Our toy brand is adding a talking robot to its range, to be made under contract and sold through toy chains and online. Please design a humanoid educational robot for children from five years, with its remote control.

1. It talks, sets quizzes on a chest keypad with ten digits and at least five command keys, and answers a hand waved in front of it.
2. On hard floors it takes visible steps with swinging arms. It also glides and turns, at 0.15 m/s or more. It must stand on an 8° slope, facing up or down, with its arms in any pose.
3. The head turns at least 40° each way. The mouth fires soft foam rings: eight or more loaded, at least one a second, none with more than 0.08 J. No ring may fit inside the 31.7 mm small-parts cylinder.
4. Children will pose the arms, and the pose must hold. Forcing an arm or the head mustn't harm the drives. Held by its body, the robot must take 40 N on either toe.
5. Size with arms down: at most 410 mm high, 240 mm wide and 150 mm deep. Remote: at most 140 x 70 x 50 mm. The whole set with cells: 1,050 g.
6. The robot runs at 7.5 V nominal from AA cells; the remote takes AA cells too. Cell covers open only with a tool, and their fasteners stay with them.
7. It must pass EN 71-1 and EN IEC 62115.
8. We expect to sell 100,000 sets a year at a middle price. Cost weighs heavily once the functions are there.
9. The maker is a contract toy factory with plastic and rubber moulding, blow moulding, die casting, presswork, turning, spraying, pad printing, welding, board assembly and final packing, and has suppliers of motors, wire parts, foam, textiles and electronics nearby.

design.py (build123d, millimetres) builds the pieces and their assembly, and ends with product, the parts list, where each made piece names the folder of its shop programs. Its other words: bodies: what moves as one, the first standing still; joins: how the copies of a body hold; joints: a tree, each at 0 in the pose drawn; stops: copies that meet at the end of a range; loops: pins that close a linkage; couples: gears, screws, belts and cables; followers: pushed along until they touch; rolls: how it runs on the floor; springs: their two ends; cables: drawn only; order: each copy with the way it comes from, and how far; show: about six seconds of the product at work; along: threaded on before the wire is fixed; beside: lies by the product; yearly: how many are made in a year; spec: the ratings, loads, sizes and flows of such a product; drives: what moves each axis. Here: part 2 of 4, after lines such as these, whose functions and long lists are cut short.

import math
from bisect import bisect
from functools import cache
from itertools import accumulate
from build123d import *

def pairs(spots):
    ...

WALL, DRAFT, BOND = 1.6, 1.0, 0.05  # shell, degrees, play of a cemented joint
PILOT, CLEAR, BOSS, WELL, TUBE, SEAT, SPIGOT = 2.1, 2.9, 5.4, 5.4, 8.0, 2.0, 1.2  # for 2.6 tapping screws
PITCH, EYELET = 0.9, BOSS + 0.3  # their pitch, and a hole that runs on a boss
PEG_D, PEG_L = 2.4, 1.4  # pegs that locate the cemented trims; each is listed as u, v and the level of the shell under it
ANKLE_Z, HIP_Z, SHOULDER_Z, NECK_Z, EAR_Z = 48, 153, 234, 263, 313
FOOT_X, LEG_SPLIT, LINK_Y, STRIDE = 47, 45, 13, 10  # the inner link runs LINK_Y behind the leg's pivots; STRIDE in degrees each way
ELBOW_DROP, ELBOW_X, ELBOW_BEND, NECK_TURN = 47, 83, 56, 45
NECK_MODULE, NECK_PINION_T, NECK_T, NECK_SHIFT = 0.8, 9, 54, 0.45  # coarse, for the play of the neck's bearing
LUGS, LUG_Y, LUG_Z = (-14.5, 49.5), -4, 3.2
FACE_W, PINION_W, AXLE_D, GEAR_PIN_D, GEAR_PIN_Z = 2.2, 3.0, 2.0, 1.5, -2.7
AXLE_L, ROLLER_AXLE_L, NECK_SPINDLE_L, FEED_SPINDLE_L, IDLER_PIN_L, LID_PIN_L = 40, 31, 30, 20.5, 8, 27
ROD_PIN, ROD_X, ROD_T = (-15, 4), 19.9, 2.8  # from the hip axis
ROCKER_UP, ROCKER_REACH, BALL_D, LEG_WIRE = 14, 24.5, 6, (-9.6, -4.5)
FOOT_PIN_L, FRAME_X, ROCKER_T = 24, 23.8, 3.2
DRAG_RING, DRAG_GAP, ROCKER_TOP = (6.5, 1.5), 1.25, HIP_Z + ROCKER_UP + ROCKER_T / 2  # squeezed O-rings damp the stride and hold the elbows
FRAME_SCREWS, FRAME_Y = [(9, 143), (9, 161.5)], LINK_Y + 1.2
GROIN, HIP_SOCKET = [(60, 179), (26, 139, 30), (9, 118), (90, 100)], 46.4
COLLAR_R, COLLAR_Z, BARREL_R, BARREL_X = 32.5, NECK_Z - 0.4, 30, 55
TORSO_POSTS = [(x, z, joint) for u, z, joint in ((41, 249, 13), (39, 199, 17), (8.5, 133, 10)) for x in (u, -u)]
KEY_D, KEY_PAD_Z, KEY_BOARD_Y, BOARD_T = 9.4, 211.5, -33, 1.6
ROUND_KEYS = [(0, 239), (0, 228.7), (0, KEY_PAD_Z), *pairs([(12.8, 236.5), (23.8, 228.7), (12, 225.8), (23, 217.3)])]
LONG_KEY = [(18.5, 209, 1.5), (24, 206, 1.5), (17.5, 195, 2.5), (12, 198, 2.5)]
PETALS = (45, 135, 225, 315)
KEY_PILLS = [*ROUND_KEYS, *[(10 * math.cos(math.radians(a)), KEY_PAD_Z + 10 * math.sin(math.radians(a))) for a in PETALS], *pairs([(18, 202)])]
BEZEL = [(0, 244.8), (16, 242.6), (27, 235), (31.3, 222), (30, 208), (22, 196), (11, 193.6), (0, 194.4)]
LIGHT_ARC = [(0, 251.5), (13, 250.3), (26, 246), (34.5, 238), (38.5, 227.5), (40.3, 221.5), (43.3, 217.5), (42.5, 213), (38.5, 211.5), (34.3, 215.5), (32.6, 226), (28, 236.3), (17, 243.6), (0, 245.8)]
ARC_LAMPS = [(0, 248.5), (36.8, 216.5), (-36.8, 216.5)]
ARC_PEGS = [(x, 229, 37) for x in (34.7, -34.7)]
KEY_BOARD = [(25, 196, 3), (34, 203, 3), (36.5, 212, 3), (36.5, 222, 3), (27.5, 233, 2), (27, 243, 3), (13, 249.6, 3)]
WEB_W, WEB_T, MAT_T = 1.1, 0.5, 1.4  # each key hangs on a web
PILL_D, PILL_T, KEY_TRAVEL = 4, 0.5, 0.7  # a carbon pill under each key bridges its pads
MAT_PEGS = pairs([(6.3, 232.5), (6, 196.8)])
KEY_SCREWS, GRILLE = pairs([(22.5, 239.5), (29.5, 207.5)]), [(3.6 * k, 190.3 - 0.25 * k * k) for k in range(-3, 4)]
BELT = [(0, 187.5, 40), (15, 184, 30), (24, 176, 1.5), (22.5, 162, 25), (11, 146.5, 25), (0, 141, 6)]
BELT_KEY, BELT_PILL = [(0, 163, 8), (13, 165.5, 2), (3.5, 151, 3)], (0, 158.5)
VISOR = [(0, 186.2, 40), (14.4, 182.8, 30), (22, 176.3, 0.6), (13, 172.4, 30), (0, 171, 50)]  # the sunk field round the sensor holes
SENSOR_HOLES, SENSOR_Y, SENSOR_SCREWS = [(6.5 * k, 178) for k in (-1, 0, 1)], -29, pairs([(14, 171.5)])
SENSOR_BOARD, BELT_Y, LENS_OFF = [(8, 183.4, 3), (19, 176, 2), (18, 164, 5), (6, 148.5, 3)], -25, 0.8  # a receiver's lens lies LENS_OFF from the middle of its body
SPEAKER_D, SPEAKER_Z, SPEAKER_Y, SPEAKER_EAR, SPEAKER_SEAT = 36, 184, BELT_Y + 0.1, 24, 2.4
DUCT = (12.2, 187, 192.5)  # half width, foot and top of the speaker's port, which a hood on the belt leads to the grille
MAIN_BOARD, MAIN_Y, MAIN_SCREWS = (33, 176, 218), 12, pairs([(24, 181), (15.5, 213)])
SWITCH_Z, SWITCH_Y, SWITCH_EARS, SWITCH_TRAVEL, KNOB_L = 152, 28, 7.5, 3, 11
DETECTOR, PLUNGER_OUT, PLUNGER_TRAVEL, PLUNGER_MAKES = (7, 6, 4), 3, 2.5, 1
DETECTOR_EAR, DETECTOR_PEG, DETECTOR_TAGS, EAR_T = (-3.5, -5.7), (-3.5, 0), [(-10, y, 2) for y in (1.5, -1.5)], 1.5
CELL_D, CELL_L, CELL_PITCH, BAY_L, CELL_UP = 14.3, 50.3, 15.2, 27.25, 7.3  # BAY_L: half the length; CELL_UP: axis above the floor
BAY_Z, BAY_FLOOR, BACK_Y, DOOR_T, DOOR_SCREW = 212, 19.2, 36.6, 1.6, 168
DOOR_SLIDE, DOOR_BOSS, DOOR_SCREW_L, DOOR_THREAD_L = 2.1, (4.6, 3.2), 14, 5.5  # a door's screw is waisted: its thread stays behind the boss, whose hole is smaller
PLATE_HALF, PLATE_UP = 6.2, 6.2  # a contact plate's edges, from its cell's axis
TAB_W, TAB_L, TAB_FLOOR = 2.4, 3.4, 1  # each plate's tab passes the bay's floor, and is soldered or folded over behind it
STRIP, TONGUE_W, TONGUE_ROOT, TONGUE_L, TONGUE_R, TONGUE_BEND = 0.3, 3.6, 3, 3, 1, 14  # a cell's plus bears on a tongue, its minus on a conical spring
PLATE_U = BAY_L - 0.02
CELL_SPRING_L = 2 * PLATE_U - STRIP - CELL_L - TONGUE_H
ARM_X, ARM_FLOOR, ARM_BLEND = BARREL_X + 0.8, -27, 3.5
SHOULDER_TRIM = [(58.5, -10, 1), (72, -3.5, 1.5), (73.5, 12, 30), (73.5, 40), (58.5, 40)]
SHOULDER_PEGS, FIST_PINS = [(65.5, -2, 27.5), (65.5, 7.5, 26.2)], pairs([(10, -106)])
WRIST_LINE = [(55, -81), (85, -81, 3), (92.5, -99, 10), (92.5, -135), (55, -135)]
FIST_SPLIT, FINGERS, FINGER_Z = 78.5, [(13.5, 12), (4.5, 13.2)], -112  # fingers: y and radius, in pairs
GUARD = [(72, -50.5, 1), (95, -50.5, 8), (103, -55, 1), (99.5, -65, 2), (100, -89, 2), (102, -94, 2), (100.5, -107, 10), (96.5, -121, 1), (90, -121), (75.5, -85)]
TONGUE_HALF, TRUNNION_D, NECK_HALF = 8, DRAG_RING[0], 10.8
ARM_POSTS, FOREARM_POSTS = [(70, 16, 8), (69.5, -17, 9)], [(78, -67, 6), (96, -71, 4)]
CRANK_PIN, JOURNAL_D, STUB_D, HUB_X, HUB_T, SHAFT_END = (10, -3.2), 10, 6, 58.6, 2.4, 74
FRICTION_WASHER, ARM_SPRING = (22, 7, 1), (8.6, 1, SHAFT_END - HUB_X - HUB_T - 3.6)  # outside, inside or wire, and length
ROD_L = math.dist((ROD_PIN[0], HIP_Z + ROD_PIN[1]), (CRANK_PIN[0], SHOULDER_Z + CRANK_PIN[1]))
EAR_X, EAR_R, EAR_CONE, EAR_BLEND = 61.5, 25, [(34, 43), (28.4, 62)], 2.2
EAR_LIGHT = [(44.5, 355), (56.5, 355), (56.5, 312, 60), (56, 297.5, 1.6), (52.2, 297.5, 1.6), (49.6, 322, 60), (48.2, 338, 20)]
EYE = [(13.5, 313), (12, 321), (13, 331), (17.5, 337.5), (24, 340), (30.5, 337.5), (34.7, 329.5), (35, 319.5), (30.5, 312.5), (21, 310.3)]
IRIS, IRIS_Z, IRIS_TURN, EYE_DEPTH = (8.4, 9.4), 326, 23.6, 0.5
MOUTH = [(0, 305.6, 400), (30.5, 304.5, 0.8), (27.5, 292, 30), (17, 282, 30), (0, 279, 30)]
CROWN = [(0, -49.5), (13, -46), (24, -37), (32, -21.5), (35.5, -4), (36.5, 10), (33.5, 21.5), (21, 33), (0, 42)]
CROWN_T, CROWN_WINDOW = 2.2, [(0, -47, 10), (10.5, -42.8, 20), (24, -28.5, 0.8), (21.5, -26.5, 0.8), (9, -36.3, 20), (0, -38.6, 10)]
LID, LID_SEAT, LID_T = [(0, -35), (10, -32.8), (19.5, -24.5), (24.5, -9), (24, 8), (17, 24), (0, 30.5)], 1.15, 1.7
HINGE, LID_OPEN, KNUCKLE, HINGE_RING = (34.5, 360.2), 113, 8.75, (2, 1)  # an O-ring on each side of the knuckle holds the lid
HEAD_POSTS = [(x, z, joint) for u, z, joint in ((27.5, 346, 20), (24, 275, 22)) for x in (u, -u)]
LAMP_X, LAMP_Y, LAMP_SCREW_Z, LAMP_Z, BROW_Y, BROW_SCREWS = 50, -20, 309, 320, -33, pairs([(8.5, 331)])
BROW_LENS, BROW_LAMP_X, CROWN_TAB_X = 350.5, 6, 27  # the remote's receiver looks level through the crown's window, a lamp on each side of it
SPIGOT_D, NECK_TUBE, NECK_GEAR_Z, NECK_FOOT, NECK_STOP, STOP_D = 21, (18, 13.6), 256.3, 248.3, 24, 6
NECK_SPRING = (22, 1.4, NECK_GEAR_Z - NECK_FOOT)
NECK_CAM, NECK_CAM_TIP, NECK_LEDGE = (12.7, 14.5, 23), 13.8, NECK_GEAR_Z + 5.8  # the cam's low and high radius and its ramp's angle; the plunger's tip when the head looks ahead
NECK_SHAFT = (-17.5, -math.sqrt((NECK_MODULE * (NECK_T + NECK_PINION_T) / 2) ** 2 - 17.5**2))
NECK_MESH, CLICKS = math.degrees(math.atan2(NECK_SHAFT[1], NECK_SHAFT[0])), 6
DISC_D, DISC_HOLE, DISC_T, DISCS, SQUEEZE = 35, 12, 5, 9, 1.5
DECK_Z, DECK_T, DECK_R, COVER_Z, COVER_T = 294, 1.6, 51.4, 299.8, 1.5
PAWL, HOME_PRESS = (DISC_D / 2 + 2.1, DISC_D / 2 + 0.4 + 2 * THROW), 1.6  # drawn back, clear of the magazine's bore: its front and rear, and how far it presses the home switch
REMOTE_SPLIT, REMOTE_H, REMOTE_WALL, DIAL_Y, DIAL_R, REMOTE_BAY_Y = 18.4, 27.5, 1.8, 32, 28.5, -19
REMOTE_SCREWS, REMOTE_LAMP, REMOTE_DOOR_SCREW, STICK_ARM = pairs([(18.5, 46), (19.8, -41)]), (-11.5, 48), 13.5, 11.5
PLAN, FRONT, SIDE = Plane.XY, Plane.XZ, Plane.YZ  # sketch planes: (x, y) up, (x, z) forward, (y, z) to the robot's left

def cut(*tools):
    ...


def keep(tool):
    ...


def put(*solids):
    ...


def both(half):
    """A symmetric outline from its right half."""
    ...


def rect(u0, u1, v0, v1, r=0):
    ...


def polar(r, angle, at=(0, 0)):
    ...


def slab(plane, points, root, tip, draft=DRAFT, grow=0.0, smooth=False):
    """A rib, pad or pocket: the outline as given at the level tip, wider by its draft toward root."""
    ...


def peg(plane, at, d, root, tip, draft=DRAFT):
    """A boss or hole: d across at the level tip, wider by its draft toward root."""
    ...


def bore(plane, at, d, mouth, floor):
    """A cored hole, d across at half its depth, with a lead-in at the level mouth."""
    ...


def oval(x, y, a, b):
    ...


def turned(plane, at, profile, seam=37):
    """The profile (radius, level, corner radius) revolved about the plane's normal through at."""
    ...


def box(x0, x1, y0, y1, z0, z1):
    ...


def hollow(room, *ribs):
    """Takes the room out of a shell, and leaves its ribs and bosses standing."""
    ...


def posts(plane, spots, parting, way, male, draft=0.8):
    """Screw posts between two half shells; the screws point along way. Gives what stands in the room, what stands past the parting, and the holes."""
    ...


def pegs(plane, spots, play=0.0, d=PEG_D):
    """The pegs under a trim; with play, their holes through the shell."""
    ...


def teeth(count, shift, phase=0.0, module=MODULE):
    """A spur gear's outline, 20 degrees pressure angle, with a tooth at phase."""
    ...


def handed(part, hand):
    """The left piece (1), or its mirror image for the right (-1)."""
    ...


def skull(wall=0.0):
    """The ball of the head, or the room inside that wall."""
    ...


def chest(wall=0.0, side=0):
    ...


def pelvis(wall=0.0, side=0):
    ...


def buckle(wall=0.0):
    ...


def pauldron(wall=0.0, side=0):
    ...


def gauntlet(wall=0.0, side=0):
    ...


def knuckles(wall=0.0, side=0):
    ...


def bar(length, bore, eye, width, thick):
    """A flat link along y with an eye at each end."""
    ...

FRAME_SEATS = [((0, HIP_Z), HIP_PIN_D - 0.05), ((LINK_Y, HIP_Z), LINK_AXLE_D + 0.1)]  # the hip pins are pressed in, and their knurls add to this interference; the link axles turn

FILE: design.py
def hip_frame_moulding():
    """A box beam with the two seats cored undersize, a plate for its screws, and the rocker's post."""
    with BuildPart() as frame:
        put(slab(SIDE, rect(-4, LINK_Y, HIP_Z - 13, HIP_Z + 9.5, 1), -1.1, 1.1, 0))
        for s in (1, -1):
            put(slab(SIDE, rect(-5, LINK_Y + 5.2, HIP_Z - 5.2, HIP_Z + 5.2, 4.5), 0, s * FRAME_X, 0.6))
            put(slab(SIDE, rect(FRAME_Y - 2.2, FRAME_Y - 0.15, HIP_Z - 13.5, HIP_Z + 12), 0, s * 13, 0.6))
        put(peg(PLAN, (0, 0), 9.4, HIP_Z + 7, ROCKER_TOP - ROCKER_T - DRAG_GAP, 0), peg(PLAN, (0, 0), DRAG_RING[0] - 0.1, HIP_Z + 9, ROCKER_TOP, 0))
        for s in (1, -1):
            cut(*[turned(SIDE, at, [(0, 0), (d / 2 - 0.28, 0), (d / 2 - 0.05, s * (FRAME_X - 0.65)), (d / 2 + 0.6, s * FRAME_X), (0, s * FRAME_X)]) for at, d in FRAME_SEATS])
            cut(slab(SIDE, rect(4.8, LINK_Y - 4.8, HIP_Z - 3.4, HIP_Z + 3.4, 1), s * 25, s * 1.1, 0.55))
        cut(*[peg(FRONT, at, CLEAR, -8, -18, 0) for at in pairs(FRAME_SCREWS)], bore(PLAN, (0, 0), PILOT, ROCKER_TOP, ROCKER_TOP - 7.6))
    return frame.part


def make_hip_frame():
    with BuildPart() as frame:
        put(hip_frame_moulding())
        cut(*[peg(SIDE, at, d, -25, 25, 0) for at, d in FRAME_SEATS])  # reamed in line
    return frame.part


def make_o_ring(inner, cord):
    with BuildPart() as ring:
        Torus((inner + cord) / 2, cord / 2)
    return ring.part


def make_rocker():
    with BuildPart() as rocker:
        for s in (1, -1):
            put(slab(PLAN, [(-23.5, -1.7), (0, -7.3, 12), (23.5, -1.7), (23.5, 1.7), (0, 7.3, 12), (-23.5, 1.7)], 0, s * ROCKER_T / 2))
        with Locations(*[(s * ROCKER_REACH, 0) for s in (1, -1)]):
            Sphere(BALL_D / 2)
        keep(box(-30, 30, -10, 10, -1.8, 1.8))  # flats on the balls keep the wall even
        Hole(DRAG_RING[0] / 2 + 0.1)
    return rocker.part


# ---------------------------------------------------------------- torso: side -1 is the chest, 1 the back


def half(points, side, wall=0.0, reach=70):
    """All of this front view on one side of the parting y = 0, drawn in by its draft; with wall, the room inside it."""
    return slab(FRONT, points, side * (wall > 0), -side * reach, 0.6, -wall - reach * math.tan(math.radians(0.6)))


def web(points, side, level=0.0):
    """A rib that rises from one half shell's wall to that depth below the parting."""
    return slab(FRONT, points, -side * 70, -side * level, 0.55)


def notch(points, side, depth):
    """A gap in a wall or rib that is open toward the parting."""
    return slab(FRONT, points, side * 2, -side * depth, 0.6)


def yoke(wall, side):
    """Collar and shoulder barrels."""
    barrel = [(0, 20), (26 - wall, 20), (BARREL_R - 1.6 - wall, 51.5), *([(BARREL_R - 1.6 - wall, 60)] if wall else [(BARREL_R, 52.3), (BARREL_R, 60)]), (0, 60)]
    collar = peg(PLAN, (0, 0), 2 * (COLLAR_R - wall), 243 + wall, 270, 0) & half(rect(-40, 40, 230, COLLAR_Z), side, wall)
    return [collar, *[turned(SIDE, (0, SHOULDER_Z), [(r, s * x) for r, x in barrel], 90 + side * 90) & half(rect(-BARREL_X, BARREL_X, 190, 280), side, wall) for s in (1, -1)]]


def torso_room(wall, side):
    return chest(wall, side).fuse(pelvis(wall, side)).fuse(*yoke(wall, side))


def shoulder_box(s, side):
    """The rib that the crank's ledge bears on, tied to the barrel's end wall by a web above and a web below the journal."""
    inside = slab(FRONT, rect(s * 41.9, s * (BARREL_X + 2), SHOULDER_Z - 6.1, SHOULDER_Z + 6.1), side * 2, -side * 40, 0.55)
    return web(rect(s * 40.3, s * (BARREL_X - 0.8), SHOULDER_Z - 7.7, SHOULDER_Z + 7.7), side).cut(inside)


def torso_shell(side, outside, rooms, stands):
    """What both torso halves have: the shell, shoulder and neck bearings, the leg openings and the screw posts."""
    tubes, past, holes = posts(FRONT, TORSO_POSTS, 0, 1, side < 0)
    put(chest(0, side), pelvis(0, side))
    put(*yoke(0, side))
    put(*outside)
    room = torso_room(WALL, side)
    hollow(room.fuse(*rooms) if rooms else room, *tubes, *stands, *[shoulder_box(s, side) for s in (1, -1)])
    if past:
        put(*past)
    cut(*holes, *[slab(FRONT, [(s * p[0], *p[1:]) for p in GROIN], -side * 50, side * 2) for s in (1, -1)], *torso_gaps(side))


def torso_gaps(side, grow=0.0):
    """Openings on the parting: the track of the head's stop, the slot that steadies the neck spindle's top, the hips' sockets, and the bearings of neck and shoulders."""
    reach, rim = NECK_STOP * math.sin(math.radians(NECK_TURN)) + STOP_D / 2 + 0.1, NECK_STOP + STOP_D / 2 + 0.6
    track = notch(rect(13.5 - grow, rim - 0.3, COLLAR_Z - 2.6, 265), side, reach + grow) & peg(PLAN, (0, 0), 2 * (rim + grow), 255, 266, 0)
    x, y = NECK_SHAFT
    steady = [notch(rect(x - 1.1 - grow, x + 1.1 + grow, COLLAR_Z - 2.6, 265), side, 1.1 - y + grow)] * (side < 0)
    hips = [peg(SIDE, (0, HIP_Z), HIP_SOCKET + grow, s * 30, s * 60, 0) for s in (1, -1)]
    return [*hips, track, *steady, peg(PLAN, (0, 0), SPIGOT_D + 0.35 + grow, 255, 266, 0), *[peg(SIDE, (0, SHOULDER_Z), JOURNAL_D + 0.5 + grow, s * 38, s * 58, 0) for s in (1, -1)]]


def keys(grow, root, tip, draft=DRAFT):
    """The chest keys' prisms: ten digits, a pad of five and two long keys."""
    petal = lambda a: [(*polar(r, a + da, (0, KEY_PAD_Z)), 1.2) for r, da in ((6.8, -26), (12, -31), (13, 0), (12, 31), (6.8, 26))]
    shaped = [*[petal(a) for a in PETALS], *[[(s * x, z, r) for x, z, r in LONG_KEY] for s in (1, -1)]]
    return [*[peg(FRONT, at, KEY_D + 2 * grow, root, tip, draft) for at in ROUND_KEYS], *[slab(FRONT, key, root, tip, draft, grow) for key in shaped]]


def make_chest():
    lug_y, lug_z = NECK_SHAFT[1] + LUG_Y, NECK_CASE.position.Z + LUG_Z
    mounts = [*[((NECK_SHAFT[0] + x, lug_z), -lug_y + 0.1, 9) for x in LUGS], *[((s * SPEAKER_EAR, SPEAKER_Z), -SPEAKER_Y, 7) for s in (1, -1)]]
    stands = [*[peg(FRONT, at, BOSS, 60, level, 0.6) for at, level, _ in mounts], *[peg(FRONT, at, 4.6, 60, -KEY_BOARD_Y, 0.6) for at in KEY_SCREWS]]
    stands += [peg(FRONT, at, 2.4, 60, MAT_T - KEY_BOARD_Y, 0.6) for at in MAT_PEGS]
    with BuildPart() as shell:
        torso_shell(-1, [chest(-0.6, -1) & slab(FRONT, both(BEZEL), 25, 50, smooth=True)], [], stands)
        cut(*keys(0.25, 50, 37, 0.6), *[peg(FRONT, at, 4.4, 50, 28, 0.6) for at in ARC_LAMPS], *[slab(FRONT, rect(x - 0.6, x + 0.6, z - 2.4, z + 2.4, 0.55), 50, 35, 0.6) for x, z in GRILLE])
        cut(slab(FRONT, both(BELT), 50, 24, 0.55, 0.3), *pegs(FRONT, ARC_PEGS, 0.1), *[bore(FRONT, at, PILOT, level, level + depth) for at, level, depth in mounts], *[bore(FRONT, at, 1.8, -KEY_BOARD_Y, 5.6 - KEY_BOARD_Y) for at in KEY_SCREWS])
    return shell.part


def bay(cells, grow=0.0):
    """A battery bay's outline round its middle: cells lie along u."""
    return rect(-BAY_L - grow, BAY_L + grow, -cells * CELL_PITCH / 2 - 0.1 - grow, cells * CELL_PITCH / 2 + 0.1 + grow, 1 + grow)


def bay_pocket(plane, cells, depth):
    """The pocket for the cells, from its floor on the plane up to depth, with low dividers and the contacts' slides left standing."""
    dividers = [slab(plane, rect(3 - BAY_L, BAY_L - 3, v - 0.5, v + 0.5), -1, 4.5, 0.6) for v in (CELL_PITCH * (k + 1 - cells / 2) for k in range(cells - 1))]
    slides = []
    for end in (1, -1):
        for k in range(cells + 1):
            if k in (0, cells) or (k + (end > 0) + (cells == 2)) % 2:
                v, gap = CELL_PITCH * (cells / 2 - k), CELL_PITCH / 2 - PLATE_HALF - 0.25
                tee = [(-1, gap), (1.05, gap), (1.05, gap + 1.2), (1.9, gap + 1.2), (1.9, -gap - 1.2), (1.05, -gap - 1.2), (1.05, -gap), (-1, -gap)]
                slides.append(slab(plane, [(end * (BAY_L - u), v + w) for u, w in tee], -1, 6, 0.55))
    return slab(plane, bay(cells), depth, 0, 0.55).cut(*dividers).cut(*slides)


def tab_slot(plane, end, v):
    return slab(plane, rect(end * (BAY_L - 1.1), end * (BAY_L - 0.01), v - TAB_W / 2 - 0.4, v + TAB_W / 2 + 0.4), 1, -3, 0)


def tab_seat(plane, end, v):
    """A slot, with a recess behind the floor for a folded tab."""
    return tab_slot(plane, end, v).fuse(slab(plane, rect(end * (BAY_L - 3.2), end * (BAY_L - 0.5), v - TAB_W / 2 - 0.6, v + TAB_W / 2 + 0.6), -3, -TAB_FLOOR))


BACK_BAY = Plane((0, BAY_FLOOR, BAY_Z), (1, 0, 0), (0, 1, 0))  # u is x, v is down
REMOTE_BAY = Plane((0, REMOTE_BAY_Y, 16.6), (0, 1, 0), (0, 0, -1))  # u is y, v is x
BRIDGES = [((-1) ** k, CELL_PITCH * (1.5 - k)) for k in range(4)]  # end and v
BACK_DOOR = Plane((0, BACK_Y, DOOR_SCREW), (-1, 0, 0), (0, -1, 0))  # at a door's screw, which points along z; the door slides off along y
REMOTE_DOOR = Plane((0, REMOTE_DOOR_SCREW, 0))
DOOR_WELL = DOOR_BOSS[1] + DOOR_THREAD_L + 0.2
CENTRE_SWITCH = Plane((-NECK_CAM_TIP - PLUNGER_OUT + PLUNGER_MAKES, DETECTOR[2] / 2, NECK_FOOT + 0.7), (1, 0, 0), (0, -1, 0))
REMOTE_TABS = pairs([(CELL_PITCH / 2, REMOTE_BAY_Y + PLATE_U - STRIP / 2)])
SWITCH_SCREWS = pairs([(SWITCH_EARS, SWITCH_Z)])
BAY_TOP = BAY_Z + 2.5 * CELL_PITCH + 0.1


def door_catches(grow=0.0):
    return [slab(FRONT, rect(s * 9, s * 17, BAY_TOP - 0.1, BAY_TOP + 2.3), -10, DOOR_T - BACK_Y + 0.1 - grow, 0.6, grow) for s in (1, -1)]


def door_post(plane):
    return [slab(plane, rect(-3.8, 3.8, -4.8, 3.8 + DOOR_SLIDE, 3), 0, DOOR_WELL + 1.4), peg(plane, (0, 0), BOSS, DOOR_WELL, DOOR_SCREW_L + 2)]


def door_well(plane, grow=0.0):
    """A slot in which the door's boss and the undone screw slide with the door, and the pilot under it."""
    r = DOOR_BOSS[0] / 2 + 0.15
    return slab(plane, rect(-r, r, -r, r + DOOR_SLIDE, 2.3), -1, DOOR_WELL + grow, grow=grow).fuse(bore(plane, (0, 0), PILOT + 2 * grow, DOOR_WELL, DOOR_SCREW_L + 0.7 + grow))


def door_boss(plane):
    """Adds the boss that keeps a door's screw: the thread cuts its way through once, and the waist then runs free in the hole."""
    d, top = DOOR_BOSS
    put(peg(plane, (0, 0), d, DOOR_T - 0.5, top))
    cut(turned(plane, (0, 0), [(0, -1), (2.7, -1), (2.7, 0), (PILOT / 2, 2.7 - PILOT / 2), (PILOT / 2, top + 1), (0, top + 1)]))


def detector_seat(plane, root):
    """The bosses under a detector switch, from the level root, and the holes for its screw and its peg."""
    return [peg(plane, DETECTOR_EAR, 4.6, root, 0, 0.6), peg(plane, DETECTOR_PEG, 3.8, root, 0, 0.6)], [bore(plane, DETECTOR_EAR, 1.8, 0, -5.7), bore(plane, DETECTOR_PEG, 1.7, 0, -3)]


def switch_pad(wall=0.0):
    return slab(FRONT, rect(-13, 13, SWITCH_Z - 7, DOOR_SCREW - 7, 3), -15, wall - BACK_Y, 1, -wall)


def back_rooms(wall):
    return [slab(FRONT, rect(-29.5, 29.5, DOOR_SCREW - 8, DOOR_SCREW + 8, 3), -15, wall + DOOR_T - BACK_Y, 1, -wall), switch_pad(wall)]


def make_back():
    housing = slab(BACK_BAY, bay(5, 1.5), 30, -1.6, 0.55)
    bosses, pilots = detector_seat(CENTRE_SWITCH, -17)
    stands = [housing, *door_post(BACK_DOOR), *bosses, *[peg(FRONT, at, 4.6, -50, -SWITCH_Y, 0.6) for at in SWITCH_SCREWS]]
    stands += [*[peg(FRONT, at, BOSS, -50, -FRAME_Y, 0.6) for at in pairs(FRAME_SCREWS)], *[peg(FRONT, at, 4.6, -20, -MAIN_Y, 0.6) for at in MAIN_SCREWS]]
    with BuildPart() as shell:
        torso_shell(1, [slab(FRONT, rect(-29.5, 29.5, DOOR_SCREW - 8, BAY_TOP + 4.2, 3), -12, -BACK_Y), switch_pad()], back_rooms(WALL), stands)
        cut(bay_pocket(BACK_BAY, 5, 25), slab(FRONT, rect(-28.3, 28.3, DOOR_SCREW - 6.8, BAY_TOP, 1.5), -40, DOOR_T - BACK_Y), *door_catches())
        cut(tab_slot(BACK_BAY, -1, 2 * CELL_PITCH), tab_slot(BACK_BAY, 1, -2 * CELL_PITCH), *[tab_seat(BACK_BAY, *at) for at in BRIDGES])
        cut(door_well(BACK_DOOR), *pilots, slab(FRONT, rect(-3.2, 3.2, SWITCH_Z - 1.7, SWITCH_Z + 1.7, 0.5), -40, -33))
        cut(*[bore(FRONT, at, PILOT, -FRAME_Y, -FRAME_Y - 9) for at in pairs(FRAME_SCREWS)], *[bore(FRONT, at, 1.8, -MAIN_Y, -MAIN_Y - 5.8) for at in MAIN_SCREWS], *[bore(FRONT, at, 1.8, -SWITCH_Y, -SWITCH_Y - 6.7) for at in SWITCH_SCREWS])
    return shell.part


def make_battery_door():
    inner = DOOR_T - BACK_Y
    with BuildPart() as door:
        put(slab(FRONT, rect(-28.1, 28.1, DOOR_SCREW - 4.6, BAY_TOP - 0.2, 1.5), inner, -BACK_Y))
        put(*[slab(FRONT, rect(s * 9.4, s * 16.6, BAY_TOP - 3, BAY_TOP + 1.7), inner + 0.2, inner + 1.3, 0) for s in (1, -1)])
        put(*[slab(FRONT, rect(s * 9.4, s * 16.6, BAY_TOP - 3, BAY_TOP - 0.2), inner - 0.5, inner + 0.5, 0) for s in (1, -1)])
        put(*[slab(FRONT, rect(s * 20, s * 21.2, BAY_Z - 34, BAY_Z + 34), inner - 0.5, inner + 1.1) for s in (1, -1)])  # hold the cells down
        put(*[slab(FRONT, rect(s * (BAY_L - 1.2), s * (BAY_L - 0.1), BAY_Z - 34, BAY_Z + 34), inner - 0.5, -BAY_FLOOR - CELL_UP - PLATE_UP - 0.15) for s in (1, -1)])  # and the contacts
        door_boss(BACK_DOOR)
    return door.part


def contact_blank(cells):
    """Outline of a contact plate round its cells' axes, with its tab."""
    w, t = (cells - 1) * CELL_PITCH / 2 + PLATE_HALF, TAB_W / 2
    tab = [(-t, -CELL_UP), (-t, -CELL_UP - TAB_L, 0.6), (t, -CELL_UP - TAB_L, 0.6), (t, -CELL_UP)]
    return [(-w, -CELL_UP, 0.8), *tab, (w, -CELL_UP, 0.8), (w, PLATE_UP, 0.8), (-w, PLATE_UP, 0.8)]


def tongue_places(cells):
    return [CELL_PITCH * (k - (cells - 1) / 2) for k in range(cells)]


TONGUE_END = TONGUE_ROOT - math.radians(TONGUE_BEND) * (TONGUE_R + 0.43 * STRIP) - TONGUE_L


def make_contact(cells):
    centre, a = (TONGUE_ROOT, STRIP + TONGUE_R), -90 - TONGUE_BEND
    arc = lambda r: [polar(r, t, centre) for t in (-90, (a - 90) / 2, a)]
    tip = lambda r: polar(TONGUE_L, a - 90, polar(r, a, centre))
    with BuildPart() as contact:
        put(slab(PLAN, contact_blank(cells), 0, STRIP, 0))
        cut(*[slab(PLAN, rect(x - TONGUE_W / 2 - 0.8, x + TONGUE_W / 2 + 0.8, TONGUE_END - 0.8, TONGUE_ROOT), -1, 1, 0) for x in tongue_places(cells)])
        for x in tongue_places(cells):
            with BuildSketch(SIDE.offset(x)):
                with BuildLine():
                    inner, outer = ThreePointArc(*arc(TONGUE_R)), ThreePointArc(*arc(TONGUE_R + STRIP))
                    Polyline(inner @ 1, tip(TONGUE_R), tip(TONGUE_R + STRIP), outer @ 1)
                    Line(inner @ 0, outer @ 0)
                make_face()
            extrude(amount=TONGUE_W / 2, both=True)
    return contact.part


def make_bridge_contact():
    """The plate for two cells, with its tab folded over behind the bay's floor."""
    r = STRIP
    y = -CELL_UP - TAB_FLOOR - 0.05 + r
    leg = TAB_L + CELL_UP + y - math.pi / 2 * (r + STRIP / 2)
    with BuildPart() as contact:
        put(make_contact(2))
        cut(box(-TAB_W, TAB_W, y, y - TAB_L, -1, 1))
        with BuildSketch(SIDE):
            with Locations((y, STRIP + r)):
                Circle(r + STRIP)
                Circle(r, mode=Mode.SUBTRACT)
                Rectangle(2, 2, align=Align.MAX, mode=Mode.INTERSECT)
            with Locations((y - r, STRIP + r)):
                Rectangle(STRIP, leg, align=(Align.MAX, Align.MIN))
        extrude(amount=TAB_W / 2, both=True)
    return contact.part


def make_cell():  # IEC LR6
    with BuildPart() as cell:
        put(turned(PLAN, (0, 0), [(0, 0), (6.75, 0), (CELL_D / 2, 0.5), (CELL_D / 2, 48.6), (6.75, 49.1), (2.55, 49.1), (2.55, CELL_L), (0, CELL_L)]))
    return cell.part


def make_switch():
    with BuildPart() as switch:
        put(box(-5.3, 5.3, -2.85, 2.85, -5, 0), box(-9.8, 9.8, -2.85, 2.85, -0.5, 0), *[box(x - 0.4, x + 0.4, -0.2, 0.2, -5, -8.5) for x in (-3, 0, 3)])
        cut(*[peg(PLAN, (s * SWITCH_EARS, 0), 2.3, -1, 1, 0) for s in (1, -1)], box(-SWITCH_TRAVEL, SWITCH_TRAVEL, -1.55, 1.55, -2, 0), box(-4.6, 4.6, -2.3, 2.3, -3.1, -0.5))
    return switch.part


def make_switch_knob():
    with BuildPart() as knob:
        put(box(0.02, SWITCH_TRAVEL - 0.02, -1.5, 1.5, -1, KNOB_L), box(-1.5, 4.5, -2.25, 2.25, -3.05, -0.55))
        cut(*[peg(FRONT, (x, KNOB_L), 0.6, -2, 2, 0) for x in (0.9, 2.1)])  # ribbed for the finger
    return knob.part


def make_detector():
    length, width, thick = DETECTOR
    with BuildPart() as switch:
        put(box(-length, 0, -width / 2, width / 2, 0, thick), slab(PLAN, rect(DETECTOR_EAR[0] - 2.5, DETECTOR_EAR[0] + 2.5, DETECTOR_EAR[1] - 2.5, 0, 2), 0, EAR_T, 0), peg(PLAN, DETECTOR_PEG, 1.6, 0.2, -1.5, 0))
        put(*[box(-length, x, y - 0.5, y + 0.5, z - 0.15, z + 0.15) for x, y, z in DETECTOR_TAGS])
        cut(peg(PLAN, DETECTOR_EAR, 2.3, -1, 3, 0), peg(SIDE, (0, thick / 2), 2.1, 1, -2, 0), peg(SIDE, (0, thick / 2), 3.1, -0.98, -1.62 - PLUNGER_TRAVEL, 0))
    return switch.part


def make_plunger():
    with BuildPart() as plunger:
        put(turned(SIDE, (0, DETECTOR[2] / 2), [(0, -1.6), (1.5, -1.6), (1.5, -1), (1, -1), (1, PLUNGER_OUT - 1), (0, PLUNGER_OUT - 1)]))
        with Locations((PLUNGER_OUT - 1, 0, DETECTOR[2] / 2)):
            Sphere(1, rotation=(0, 90, 0))
    return plunger.part


def make_pill():
    with BuildPart() as pill:
        Cylinder(PILL_D / 2, PILL_T, align=(Align.CENTER, Align.CENTER, Align.MIN))
    return pill.part


def pill_seats(plane, spots, board):
    """The room that the moulded-in pills take, over a board whose face is at that level."""
    return [peg(plane, at, PILL_D, board + KEY_TRAVEL, board + KEY_TRAVEL + PILL_T, 0) for at in spots]


def make_cell_spring():
    with BuildPart() as spring:
        put(turned(PLAN, (0, 0), [(4.25, 0), (4.75, 0), (2.5, CELL_SPRING_L + 0.2), (2, CELL_SPRING_L + 0.2)]))
    return spring.part


def make_light_arc():
    with BuildPart() as arc:
        put(chest(-1.5, -1) & slab(FRONT, both(LIGHT_ARC), 15, 50, smooth=True))
        hollow(chest(-BOND, -1), *pegs(FRONT, ARC_PEGS))
        cut(box(-60, 60, -31.6, 0, 190, 270))
    return arc.part


def make_key_mat():
    base = -KEY_BOARD_Y
    with BuildPart() as mat:
        put(*keys(0, base, 50, 0.5))
        keep(chest(-2.4, -1))
        fillet([edge for edge in mat.edges() if edge.bounding_box().max.Y < -base - 1], 0.8)
        put(slab(FRONT, both([(20, 194, 4), (26, 203, 3), (26, 211, 2), (31, 215, 3), (31, 232, 3), (19.3, 234.5, 1), (18.8, 245.6, 4)]), base, base + MAT_T))
        for relief in keys(WEB_W, base - 1, base + MAT_T - WEB_T, 0):
            cut(relief)
        cut(*pill_seats(FRONT, KEY_PILLS, base))
    return mat.part


def belt_skirt(wall, root):
    return slab(FRONT, both(BELT), root, 50, 1, -wall)


def hood():
    """The duct from the speaker's port to the grille. Its rim is cemented to the chest's wall, and sets the belt's depth."""
    x, _, top = DUCT
    inside = slab(FRONT, rect(-x, x, 175, top, 0.6), 45, -BELT_Y - 1, 0.55)
    return (slab(FRONT, rect(-x - 1.4, x + 1.4, 182, top + 1.3, 1.8), -BELT_Y, 45, 0.55) & chest(WALL + BOND, -1)).cut(inside)


def light_tubes():
    """Walls from the belt's face down to the board, round each infrared emitter and round the receiver: what stands, and its hollows."""
    (left, z), _, (right, _) = SENSOR_HOLES
    mouth, cell = 0.05 - SENSOR_Y, rect(LENS_OFF - 2.7, LENS_OFF + 2.7, z - 4.2, z + 4.2, 0.5)
    stands = [*[peg(FRONT, (x, z), 6, 50, mouth, 0.6) for x in (left, right)], slab(FRONT, [(x + dx, v) for (x, v, _), dx in zip(cell, (-1, 0, 0, -1))], 50, mouth, 0.6, 1.1)]
    return stands, [*[peg(FRONT, (x, z), 3.9, mouth - 1, 40, 0.6) for x in (left, right)], slab(FRONT, cell, mouth - 1, mouth + 7.6, 0.6, -0.08), peg(FRONT, (0, z), 3.8, mouth, 40, 0.6)]


def make_belt():
    tubes, hollows = light_tubes()
    with BuildPart() as belt:
        put(buckle() & belt_skirt(0, -BELT_Y), buckle(-0.6) & slab(FRONT, both(BELT_KEY), 30, 45, grow=1.7), hood())
        cut(slab(FRONT, both(VISOR), 45, 30).cut(buckle(0.5)))
        hollow(buckle(1.6) & belt_skirt(1.5, -BELT_Y - 1), *tubes, *[peg(FRONT, at, 4.4, 50, -SENSOR_Y, 0.6) for at in SENSOR_SCREWS])
        cut(slab(FRONT, both(BELT_KEY), 45, 28, 0.6, 0.25), *hollows, *[bore(FRONT, at, 1.8, -SENSOR_Y, 5.4 - SENSOR_Y) for at in SENSOR_SCREWS])
    return belt.part


def make_belt_key():
    base = -SENSOR_Y
    with BuildPart() as key:
        put(buckle(-1.6) & slab(FRONT, both(BELT_KEY), base + 1, 45, 0.5), buckle(1.7) & slab(FRONT, both(BELT_KEY), base, 45, 0.5, 0.9))
        put(slab(FRONT, both(BELT_KEY), base, base + MAT_T, grow=3.2))
        cut(slab(FRONT, both(BELT_KEY), base - 1, base + MAT_T - WEB_T, 0, 2.4))
        cut(*pill_seats(FRONT, [BELT_PILL], base), peg(FRONT, (0, 157.5), 1.3, 45, base + 6.5))
    return key.part


def make_speaker():
    with BuildPart() as speaker:
        put(turned(PLAN, (0, 0), [(0, 1.2), (14, 0.3), (16.5, 0.3), (16.5, 0), (SPEAKER_D / 2, 0), (SPEAKER_D / 2, 2.2), (15, 2.2), (8.5, 3.4), (8.5, 5.5), (0, 5.5)]))
    return speaker.part


def make_speaker_ring():
    """A dish that shuts the cone's front off from the torso; its one port lies against the belt's hood."""
    x, foot, top = DUCT
    with BuildPart() as ring:
        put(peg(PLAN, (0, 0), SPEAKER_D + 2.6, 0, SPEAKER_SEAT + 2), slab(PLAN, rect(-SPEAKER_EAR - 3.5, SPEAKER_EAR + 3.5, -3.5, 3.5, 3.3), 0, SEAT))
        cut(peg(PLAN, (0, 0), SPEAKER_D + 0.1, 6, SPEAKER_SEAT), peg(PLAN, (0, 0), SPEAKER_D - 3, 6, 1), *[peg(PLAN, (s * SPEAKER_EAR, 0), CLEAR, -1, 4, 0) for s in (1, -1)])
        cut(slab(PLAN, rect(-x, x, SPEAKER_Z - top, SPEAKER_Z - foot, 0.6), 2, -1))
    return ring.part


BOARDS = {  # outline and screw holes, seen from the side that carries the parts
    "main": (rect(-MAIN_BOARD[0], MAIN_BOARD[0], *MAIN_BOARD[1:], 3), MAIN_SCREWS, 2.4),
    "key": (both(KEY_BOARD), KEY_SCREWS, 2.4),
    "sensor": (both(SENSOR_BOARD), SENSOR_SCREWS, 2.4),
    "lamp": (rect(-4.8, 4.8, LAMP_SCREW_Z - 4, LAMP_Z + 7, 2), [(0, LAMP_SCREW_Z)], 2.4),
    "brow": (rect(-13, 13, 317, BROW_LENS + 2.4, 3), BROW_SCREWS, 2.4),
    "remote": (both([(21.6, -58, 19), (30.8, 60, 28)]), REMOTE_SCREWS, CLEAR),
}


def make_board(name):
    points, holes, d = BOARDS[name]
    with BuildPart() as laminate:
        put(slab(PLAN, points, 0, BOARD_T, 0))
        with Locations(*holes):
            Hole(d / 2)
        if name == "remote":
            with Locations(*REMOTE_TABS):
                Hole(1.25)
    return laminate.part


# ---------------------------------------------------------------- arm: drawn as the left one; side -1 is the front half


def shoulder_room(wall, side):
    return pauldron(wall, side) & slab(FRONT, rect(HUB_X - 0.3 - WALL, 120, ARM_FLOOR, 40), side * 2, -side * 35, 0.6, -0.36 - wall)


def shoulder_gaps(side, grow=0.0):
    return [notch(rect(ELBOW_X - TONGUE_HALF - 0.1 - grow, ELBOW_X + TONGUE_HALF + 0.1 + grow, ARM_FLOOR - 3, ARM_FLOOR + 2.6), side, NECK_HALF + 0.25 + grow), peg(SIDE, (0, 0), JOURNAL_D + 0.4 + 2 * grow, 50, HUB_X + 0.5, 0)]


@cache
def left_upper_arm(side):
    stands, past, holes = posts(FRONT, ARM_POSTS, 0, 1, side < 0, 1.5)
    rear = HUB_X + HUB_T + 0.25  # a pocket for the square clutch hub, and a rib over the elbow's head
    stands += [web(rect(rear, rear + 1, s * 11.8, s * 16.3), side) for s in (1, -1)] + [web(rect(ARM_X + 1, rear + 1, s * 15.3, s * 16.3), side) for s in (1, -1)]
    stands += [web(rect(ELBOW_X - 6, ELBOW_X + 6, ARM_FLOOR + WALL + 2.9, ARM_FLOOR + WALL + 3.9), side)]
    with BuildPart() as arm:
        put(pauldron(0, side) & slab(FRONT, rect(ARM_X, 120, ARM_FLOOR, 40), side * 2, -side * 35, 0.6, -0.36))
        fillet(arm.faces().sort_by(Axis.Z)[0].edges().filter_by(GeomType.LINE, reverse=True).sort_by(SortBy.LENGTH)[-1], ARM_BLEND)
        hollow(shoulder_room(WALL, side), *stands)
        if past:
            put(*past)
        cut(*holes, *shoulder_gaps(side), *[hole if side < 0 else hole.mirror(FRONT) for hole in pegs(FRONT, SHOULDER_PEGS, 0.1)])
    return arm.part


def make_upper_arm(side, hand):
    return handed(left_upper_arm(side), hand)


@cache
def left_shoulder_trim():
    with BuildPart() as trim:
        put(pauldron(-1.15) & slab(FRONT, SHOULDER_TRIM, 0.3, 30, 0.6))
        hollow(pauldron(-BOND), *pegs(FRONT, SHOULDER_PEGS))
    return trim.part


def make_shoulder_trim(hand):
    return handed(left_shoulder_trim(), hand)

def forearm_room(wall, side):
    return gauntlet(wall, side).cut(slab(FRONT, WRIST_LINE, -side * 30, side * 2, grow=wall))


def forearm_gaps(side, grow=0.0):
    """Gaps that open toward the parting: for the wrist, and at the back for the elbow's tongue."""
    gaps = [notch(rect(FIST_SPLIT - 5 - grow, FIST_SPLIT + 5 + grow, -83, -78), side, 6.2 + grow)]
    return gaps + [notch(rect(ELBOW_X - TONGUE_HALF - 0.25 - grow, ELBOW_X + TONGUE_HALF + 0.25 + grow, -42, -25), side, NECK_HALF + 0.2 + grow)] * (side > 0)


@cache
def left_forearm(side):
    stands, past, holes = posts(FRONT, FOREARM_POSTS, 0, 1, side < 0)
    cheek = TONGUE_HALF + DRAG_GAP
    stands += [web(rect(ELBOW_X + s * cheek, ELBOW_X + s * (cheek + 1.5), -ELBOW_DROP - 9, -20), side) for s in (1, -1)]
    if side < 0:
        holes.append(slab(FRONT, rect(ELBOW_X - TONGUE_HALF - 0.25, ELBOW_X + TONGUE_HALF + 0.25, -ELBOW_DROP - 2, -20), 30, -1, 0.55))
    with BuildPart() as arm:
        put(gauntlet(0, side))
        if side < 0:
            put(gauntlet(-0.8, side) & slab(FRONT, GUARD, 1, 25))
        cut(slab(FRONT, WRIST_LINE, -side * 30, side * 2))
        hollow(forearm_room(WALL, side), *stands)
        if past:
            put(*past)
        cut(*holes)
        cut(*forearm_gaps(side), peg(SIDE, (0, -ELBOW_DROP), TRUNNION_D + 0.3, ELBOW_X - 12.5, ELBOW_X + 12.5, 0))
    return arm.part


def make_forearm(side, hand):
    return handed(left_forearm(side), hand)


def make_elbow():
    """The tongue between upper arm and forearm, about the elbow's axis."""
    head = ELBOW_DROP + ARM_FLOOR + WALL + 0.3
    drum = [(NECK_HALF, 7.5, 3), (14.5, 0, 12), (9.5, -12.5, 12), (0, -14, 12)]
    with BuildPart() as elbow:
        for s in (1, -1):
            put(slab(SIDE, both([(14, head + 2.2), (14, head), (NECK_HALF, head), *drum]), 0, s * TONGUE_HALF, 0.6))
        for s in (1, -1):
            cut(slab(SIDE, both([(NECK_HALF, head + 1.6, 2.5), *drum]), s * 9, s * 1, 0.6, -1.7).cut(peg(SIDE, (0, 0), TRUNNION_D + 2.6, 0, s * 10, 0.6)))
            put(peg(SIDE, (0, 0), TRUNNION_D - 0.08, s * 7.5, s * 11.2, 0.7))
            cut(peg(SIDE, (0, 0), TRUNNION_D - 2.4, s * 12, s * 1, 0.6))
    return elbow.part


def fist_form(wall, side):
    """One half of the hand with its four curled fingers and its thumb."""
    (y0, r0), (y1, r1) = FINGERS
    creases = [(r0 - 3, y0 + 4.4, 2), (r0 + 0.9, y0 + 3.4, 2.5), (r0 + 0.9, y0 - 2.6, 2.5), (r0 - 1.2, (y0 + y1) / 2, 0.6), (r1 + 0.5, y1 + 2.8, 2.5), (r1 + 0.5, y1 - 2.8, 2.5)]
    rim = [(r0 - 2.7, y0 + 3.3, 1.5), (r1 - 2.9, y1, 0)] if wall else creases
    rim = [(0, rim[0][1] + 0.4), *rim]
    fingers = turned(FRONT, (FIST_SPLIT, FINGER_Z), [*rim, *[(r1 - 1.5, 0, 0.6)] * (not wall), *[(p[0], -p[1], *p[2:]) for p in reversed(rim)]], 90 + side * 90)
    thumb = turned(PLAN, (FIST_SPLIT, -16), [(0, -106 + wall), (8.3 - wall, -106 + wall, 5.5 - wall), (7 - wall, -90 - wall, 5.5 - wall), (0, -90 - wall)], 90 + side * 90)
    own = box(FIST_SPLIT - side * (wall > 0), FIST_SPLIT + side * 30, -40, 40, -140, -70)
    return knuckles(wall, side).fuse(fingers & own).fuse(thumb & own)


@cache
def left_fist(side):
    with BuildPart() as fist:
        put(fist_form(0, side), slab(SIDE, both([(8.5, -77.2), (8.5, -79.1), (5.9, -79.1), (5.9, -81.25), (8.5, -81.25), (8.5, -85)]), FIST_SPLIT, FIST_SPLIT + side * 4.8, 0.6))
        hollow(fist_form(1.6, side), *[peg(SIDE, at, PEG_D + (2.2 if side > 0 else 0.8), FIST_SPLIT + side * 20, FIST_SPLIT + side * BOND) for at in FIST_PINS])
        cut(slab(SIDE, rect(-4.3, 4.3, -86, -78.7), FIST_SPLIT - side, FIST_SPLIT + side * 3.2))
        if side > 0:  # two pins on the palm enter sockets in the knuckles
            cut(*[bore(SIDE, at, PEG_D + 0.15, FIST_SPLIT, FIST_SPLIT + 7) for at in FIST_PINS])
        else:
            put(*[peg(SIDE, at, PEG_D - 0.1, FIST_SPLIT - 1, FIST_SPLIT + 3) for at in FIST_PINS])
    return fist.part


def make_fist(side, hand):
    return handed(left_fist(side), hand)


@cache
def left_shoulder_crank():
    arm_x = ROD_X + ROD_T + 0.3
    with BuildPart() as crank:
        put(turned(SIDE, (0, 0), [(0, arm_x), (6.5, arm_x), (6.33, 39.9), (JOURNAL_D / 2 + 0.1, 39.9), (JOURNAL_D / 2 - 0.08, HUB_X), (STUB_D / 2 + 0.08, HUB_X), (STUB_D / 2 - 0.08, SHAFT_END, 0.4), (0, SHAFT_END)]))
        put(slab(SIDE, [(1, 4), (-1.5, -4), (CRANK_PIN[0] + 2.4, CRANK_PIN[1] - 4.6, 3.4), (CRANK_PIN[0] + 4.6, CRANK_PIN[1] + 2.4, 3.4)], arm_x, arm_x + 2.6), peg(SIDE, CRANK_PIN, BOSS, arm_x + 1, ROD_X - 0.3, 0.6))
        cut(turned(SIDE, (0, 0), [(0, arm_x - 1), (4.4, arm_x - 1), (4.2, 38), (3.1, 38), (2.9, HUB_X - 2), (1.1, HUB_X - 2), (1, 64.5), (0, 64.5)]))
        cut(bore(SIDE, (0, 0), PILOT, SHAFT_END, SHAFT_END - 8), bore(SIDE, CRANK_PIN, PILOT, ROD_X - 0.3, arm_x + 3), slab(SIDE, rect(-4, 4, 2.3, 5), SHAFT_END + 1, HUB_X + HUB_T + 0.4, 0.55))
    return crank.part


def make_shoulder_crank(hand):
    return handed(left_shoulder_crank(), hand)


def make_clutch_hub():
    with BuildPart() as hub:
        put(slab(PLAN, rect(-15, 15, -15, 15, 3), 0, HUB_T))
        Hole(STUB_D / 2 + 0.2)
    return hub.part


def make_clutch_plate():
    with BuildPart() as plate:
        put(peg(PLAN, (0, 0), 22, 0, 2.6))
        cut(peg(PLAN, (0, 0), STUB_D + 0.25, -1, 4, 0) & box(-4, 4, -4, 2.42, -1, 4))
    return plate.part


def ring(outer, inner, thick):
    with BuildPart() as washer:
        Cylinder(outer / 2, thick, align=(Align.CENTER, Align.CENTER, Align.MIN))
        Hole(inner / 2)
    return washer.part


def make_friction_washer():
    return ring(*FRICTION_WASHER)


def make_arm_rod():
    return bar(ROD_L, EYELET, 9, 4.4, ROD_T)


# ---------------------------------------------------------------- head: side -1 is the face


def ear_cone(s, wall=0.0):
    (r0, x0), (r1, x1) = EAR_CONE
    return turned(SIDE, (0, EAR_Z), [(0, s * (x0 - 0.5 * wall)), (r0 - wall * 1.04 + 0.15 * wall, s * (x0 - 0.5 * wall)), (r1 - wall * 1.04, s * x1), (0, s * x1)], 270)


def head_form(wall, side):
    form = skull(wall).fuse(ear_cone(1, wall), ear_cone(-1, wall)) & half(rect(-EAR_X, EAR_X, NECK_Z + 0.01, 375), side, wall)
    rims = [edge for edge in form.edges() if abs(edge.center().X) > EAR_X - 0.6 and abs(edge.center().Y) > 1]
    return form if wall else form.fillet(EAR_BLEND, rims)


def head_gaps(side, grow=0.0):
    """Openings on the parting: ears, neck, the magazine and the notches for the crown's tabs."""
    tabs = [notch(rect(s * CROWN_TAB_X - 1.6 - grow, s * CROWN_TAB_X + 1.6 + grow, 355, 366), side, 2.4 + grow) for s in (1, -1)]
    ears = [peg(SIDE, (0, EAR_Z), 2 * EAR_R + 0.3 + grow, s * (EAR_X - 2.8), s * 70, 0) for s in (1, -1)]
    return [*ears, *tabs, peg(PLAN, (0, 0), SPIGOT_D + 0.3 + grow, 255, NECK_Z + 2.8, 0), peg(PLAN, (0, 0), DISC_D + 4.3 + grow, 353, 370, 0)]


def head_shell(side, stands):
    """What both head halves have: ledges for the deck, ribs behind the ear caps and round the neck flange, and the screw posts."""
    tubes, past, holes = posts(FRONT, HEAD_POSTS, 0, 1, side < 0)
    for s in (1, -1):
        stands += [web(rect(s * 47, s * 55, z, z + 1), side) for z in (DECK_Z - DECK_T - 1.25, DECK_Z + 0.25)]
        stands += [web(rect(s * 56.4, s * 57.5, EAR_Z + t * 23, EAR_Z + t * 33), side) for t in (1, -1)]
        stands += [web([(s * x, NECK_Z + z) for x, z in ((11.2, 4.4), (13.25, 4.4), (13.25, 1), (14.3, 1), (14.3, 5.4), (11.2, 5.4))], side), web(rect(s * 11.3, s * 14, NECK_Z + 1.1, NECK_Z + 5.1), side, 14.2)]
    put(head_form(0, side), peg(PLAN, (NECK_STOP, 0), STOP_D, NECK_Z + 1, NECK_Z - 2, 0) & half(rect(0, 40, 250, 270), side))
    hollow(head_form(WALL, side), *tubes, *stands)
    if past:
        put(*past)
    cut(*holes, *head_gaps(side))


def eye_key(play=0.0):
    """The wedge behind an eye; with play, its slot in the face. Its flanks open wider than the eye is turned."""
    flank = lambda y: (2 - (y + 54.6) * math.tan(math.radians(IRIS_TURN + 2.5)) + play, y)
    return slab(PLAN, both([flank(-54.6 + 10 * play), flank(-59)]), IRIS_Z - 0.7 - play, IRIS_Z + 0.7 + play, 0)


def make_face_shell():
    lamps = [((s * LAMP_X, LAMP_SCREW_Z), -LAMP_Y, 6) for s in (1, -1)] + [(at, -BROW_Y, 14) for at in BROW_SCREWS]
    with BuildPart() as face:
        head_shell(-1, [peg(FRONT, at, 4.6, 70, level, 0.6) for at, level, _ in lamps])
        cut(*[slab(FRONT, [(s * x, z) for x, z in EYE], 70, 30, smooth=True).cut(skull(EYE_DEPTH)) for s in (1, -1)])
        cut(slab(FRONT, both(MOUTH), 70, 35), *[peg(FRONT, (s * (LAMP_X + 3), LAMP_Z), 3.6, 50, 24) for s in (1, -1)], *[Rot(0, 0, s * IRIS_TURN) * eye_key(0.1) for s in (1, -1)])
        cut(slab(FRONT, rect(-BROW_LAMP_X - 2.5, BROW_LAMP_X + 2.5, BROW_LENS - 4, BROW_LENS + 2.6, 1.5), 60, 33.5))
        cut(*[bore(FRONT, at, 1.8, level, level + depth) for at, level, depth in lamps])
    return face.part


def make_head_back():
    with BuildPart() as back:
        head_shell(1, [web(rect(13.4, 14.6, DECK_Z - 5, DECK_Z + 3), 1, 45.2)])
    return back.part


def make_eye():
    with BuildPart() as eye:
        put(skull(-0.7) & slab(FRONT, oval(0, IRIS_Z, *IRIS), 40, 62, smooth=True))
        hollow(skull(EYE_DEPTH - BOND), eye_key())
    return eye.part


def make_mouth_liner():
    with BuildPart() as liner:
        put(skull(WALL + BOND) & slab(FRONT, both(MOUTH), 25, 62, 0.6, 1.6), skull(WALL - 0.5) & slab(FRONT, both(MOUTH), 25, 62, 0.6))  # the step locates it in the mouth
        cut(skull(WALL + 1.35), slab(FRONT, rect(-DISC_D / 2 - 2, DISC_D / 2 + 2, DECK_Z - 0.8, DECK_Z + 7, 2), 65, 40))
    return liner.part


def make_ear_cap():
    outside = [(0, 2.9), (15, 2.5), (16.2, 4, 0.6), (18.5, 4, 3), (EAR_R - 0.15, 0.9, 1.5), (EAR_R - 0.05, -2.1), (EAR_R + 1.1, -2.1), (EAR_R + 1.15, -3.6)]
    inside = [(EAR_R - 1.4, -3.6), (EAR_R - 1.55, -0.1, 0.5), (18, 2.4, 1.5), (17, 2.4), (15.7, 1), (0, 1.4)]
    with BuildPart() as cap:
        put(turned(PLAN, (0, 0), outside + inside))
        put(peg(PLAN, (0, 0), 7, 2, 3.9, 8))
        with PolarLocations(0, 8):
            add(slab(PLAN, rect(3, 15.8, -0.5, 0.5), 2, 3.5, 8))
    return cap.part


@cache
def left_ear_light():
    with BuildPart() as light:
        put(ear_cone(1, -1.25) & slab(FRONT, EAR_LIGHT, 1, 36, 0.6))
        hollow(ear_cone(1, -BOND), *pegs(FRONT, [(LAMP_X + 3, LAMP_Z, 29.5)], d=3.4))  # its peg stands in the lamp's hole, and leads the light
        cut(skull(-0.3))
    return light.part


def make_ear_light(hand):
    return handed(left_ear_light(), hand)


def hinge_ears():
    y, z = HINGE
    return [slab(PLAN, rect(s * (KNUCKLE + 0.55), s * LID_PIN_L / 2, y - 2.6, y + 2.6), z - 9, z + 3, 0.6) & slab(SIDE, rect(y - 2.9, y + 2.9, z - 13, z + 2.3, 2.8), -15, 15, 0) for s in (1, -1)]


@cache
def whole_crown():
    y, z = HINGE
    with BuildPart() as crown:
        put(skull(-CROWN_T) & slab(PLAN, both(CROWN), 335, 370, smooth=True, grow=-0.4), *hinge_ears())
        put(slab(PLAN, rect(-KNUCKLE - 1.7, KNUCKLE + 1.7, y, y + 3.4), z - 10, z - 2.9))  # the lid's stop
        hollow(skull(-BOND), *[slab(PLAN, rect(x - 1.5, x + 1.5, s * 0.5, s * 2.2), 366, 357.6) for x in (CROWN_TAB_X, -CROWN_TAB_X) for s in (1, -1)])  # tabs that locate each half
        cut(slab(PLAN, both(LID), 370, 350, smooth=True, grow=0.55).cut(skull(-LID_SEAT)))
        cut(peg(PLAN, (0, 0), DISC_D + 1.3, 370, 355, 3), slab(PLAN, both(CROWN_WINDOW), 362, 340, 0.6), peg(SIDE, HINGE, AXLE_D - 0.03, -15, 15, 0))
        cut(slab(PLAN, rect(-KNUCKLE - 0.7, KNUCKLE + 0.7, 26, y - 2), 366, 348, 0.55), slab(PLAN, rect(-KNUCKLE - 0.8, KNUCKLE + 0.8, y - 3, y + 5), 366, z - 3.1, 0.55))
    return crown.part


def make_crown(side):
    """The crown parts where the head does, so that the head can be opened."""
    with BuildPart() as crown:
        put(whole_crown())
        keep(slab(PLAN, rect(-45, 45, side * 0.3, side * 60), 335, 370, 0.6))
    return crown.part


def make_crown_window():
    with BuildPart() as window:
        put(skull(-CROWN_T - 0.2) & slab(PLAN, both(CROWN_WINDOW), 340, 362, 0.6, -0.25))
        cut(skull(-BOND))
    return window.part


def make_lid():
    y, z = HINGE
    with BuildPart() as lid:
        put(skull(-LID_SEAT - LID_T) & slab(PLAN, both(LID), 345, 370, smooth=True))
        put(slab(SIDE, [(y - 8, z - 1), (y - 4.6, z - 1.4), (y - 4.6, z - 0.2), (y - 2.2, z - 0.7), (y - 1.2, z - 2.2, 1.5), (y + 2.2, z - 2.2, 2), (y + 2.1, z + 3.4, 0.4), (y - 8, z + 2.2)], -KNUCKLE, KNUCKLE, 0))
        cut(skull(-LID_SEAT - BOND), peg(SIDE, HINGE, AXLE_D + 0.2, -10, 10, 0), slab(PLAN, rect(-4, 4, -40, -33.2, 1.8), 370, 345))  # with a notch for a fingernail
    return lid.part


def clicks(turn, grow=0.0):
    """The ridges of the neck's slip clutch, on the gear's upper face at z = 0."""
    ridge = slab(SIDE, [(-1.4, -0.5), (1.4, -0.5), (0, 0.9, 0.3)], NECK_TUBE[0] / 2 + 0.3 - 2 * grow, SPIGOT_D / 2 - 0.1 + 10 * grow, 0, grow)
    return [Rot(0, 0, turn + 360 * k / CLICKS) * ridge for k in range(CLICKS)]


def cap_key(play=0.0):
    """The lug that turns the neck cap with the spigot; with play, its notch."""
    return slab(PLAN, rect(-1.2, 1.2, NECK_TUBE[1] / 2 - 0.8, NECK_TUBE[0] / 2 - 0.2 + 10 * play), NECK_FOOT - 0.5, NECK_FOOT + 2 + 2 * play, grow=play)


def make_neck_spigot():
    (outer, inner), step, flange = NECK_TUBE, NECK_GEAR_Z + 4, NECK_Z + WALL + 0.3
    with BuildPart() as spigot:
        put(slab(PLAN, rect(-13, 13, -14, 14, 1.5), flange + 2.1, flange), peg(PLAN, (0, 0), SPIGOT_D, flange + 1, step, 0.6), peg(PLAN, (0, 0), outer - 0.1, step + 1, NECK_FOOT, 0.6))
        cut(turned(PLAN, (0, 0), [(0, 240), (inner / 2 - 0.08, 240), (inner / 2 + 0.15, NECK_LEDGE), (SPIGOT_D / 2 - 2.1, NECK_LEDGE), (SPIGOT_D / 2 - 1.9, 270), (0, 270)]))
        cut(cap_key(0.08), *[Pos(0, 0, step) * notch for notch in clicks(NECK_MESH, 0.04)])
    return spigot.part


def make_neck_gear():
    with BuildPart() as gear:
        extrude(teeth(NECK_T, -NECK_SHIFT, 0, NECK_MODULE), 4)
        put(*[Pos(0, 0, 4) * ridge for ridge in clicks(0)])
        cut(turned(PLAN, (0, 0), [(12.5, 5), (12.7, 2), (18.2, 2), (18.4, 5)]), peg(PLAN, (0, 0), NECK_TUBE[0] + 0.3, 5, -1, 0.6))
    return gear.part


def hook_windows(grow=0.0):
    """The openings through the neck cap that form its hooks' undersides."""
    r = NECK_TUBE[1] / 2
    return turned(PLAN, (0, 0), [(r - 0.3 - grow, NECK_FOOT - 3), (r + 2 + grow, NECK_FOOT - 3), (r + 1.8 + grow, NECK_LEDGE + 0.05 + grow), (r - 0.1 - grow, NECK_LEDGE + 0.05 + grow)]) & slab(PLAN, rect(-12, 12, -2.6, 2.6), NECK_FOOT - 3, NECK_LEDGE + 1, 0.6, grow)


def make_neck_cap():
    """The spring's seat. Two hooks snap over the ledge in the spigot's bore, and its rim is the cam for the centre switch: low while the head looks left, high while it looks right."""
    r, (low, high, ramp), foot, top = NECK_TUBE[1] / 2 - 0.1, NECK_CAM, NECK_FOOT - 1.6, NECK_FOOT + 2.7
    lobe = [(0, 0), polar(low - 0.15, 180 - ramp), polar((low - 0.15) * math.sqrt(2), 225 - ramp), polar(20, 190 + NECK_TURN + 5)]
    with BuildPart() as cap:
        put(peg(PLAN, (0, 0), 2 * low, foot, top), peg(PLAN, (0, 0), 2 * high, foot, top) & slab(PLAN, lobe, foot, top))
        cut(peg(PLAN, (0, 0), NECK_SPRING[0] + 0.7, top + 1, NECK_FOOT))
        put(peg(PLAN, (0, 0), 2 * r - 0.1, NECK_FOOT - 1, NECK_FOOT + 5, 0.6), cap_key())
        put(turned(PLAN, (0, 0), [(0, NECK_FOOT), (r + 0.8, NECK_FOOT), (r + 0.8, NECK_LEDGE + 0.6), (r - 0.3, NECK_LEDGE + 2.6), (0, NECK_LEDGE + 2.6)]) & slab(PLAN, rect(-12, 12, -2.2, 2.2), NECK_FOOT, NECK_LEDGE + 3, 0.6))
        cut(hook_windows(), peg(PLAN, (0, 0), 2 * r - 3.2, NECK_LEDGE + 3, foot - 1, 0.55))
    return cap.part


# ---------------------------------------------------------------- launcher


HOME_SWITCH = Plane((0, PAWL[1] + 0.05 + PLUNGER_OUT - HOME_PRESS, DECK_Z), (0, -1, 0), (0, 0, 1))
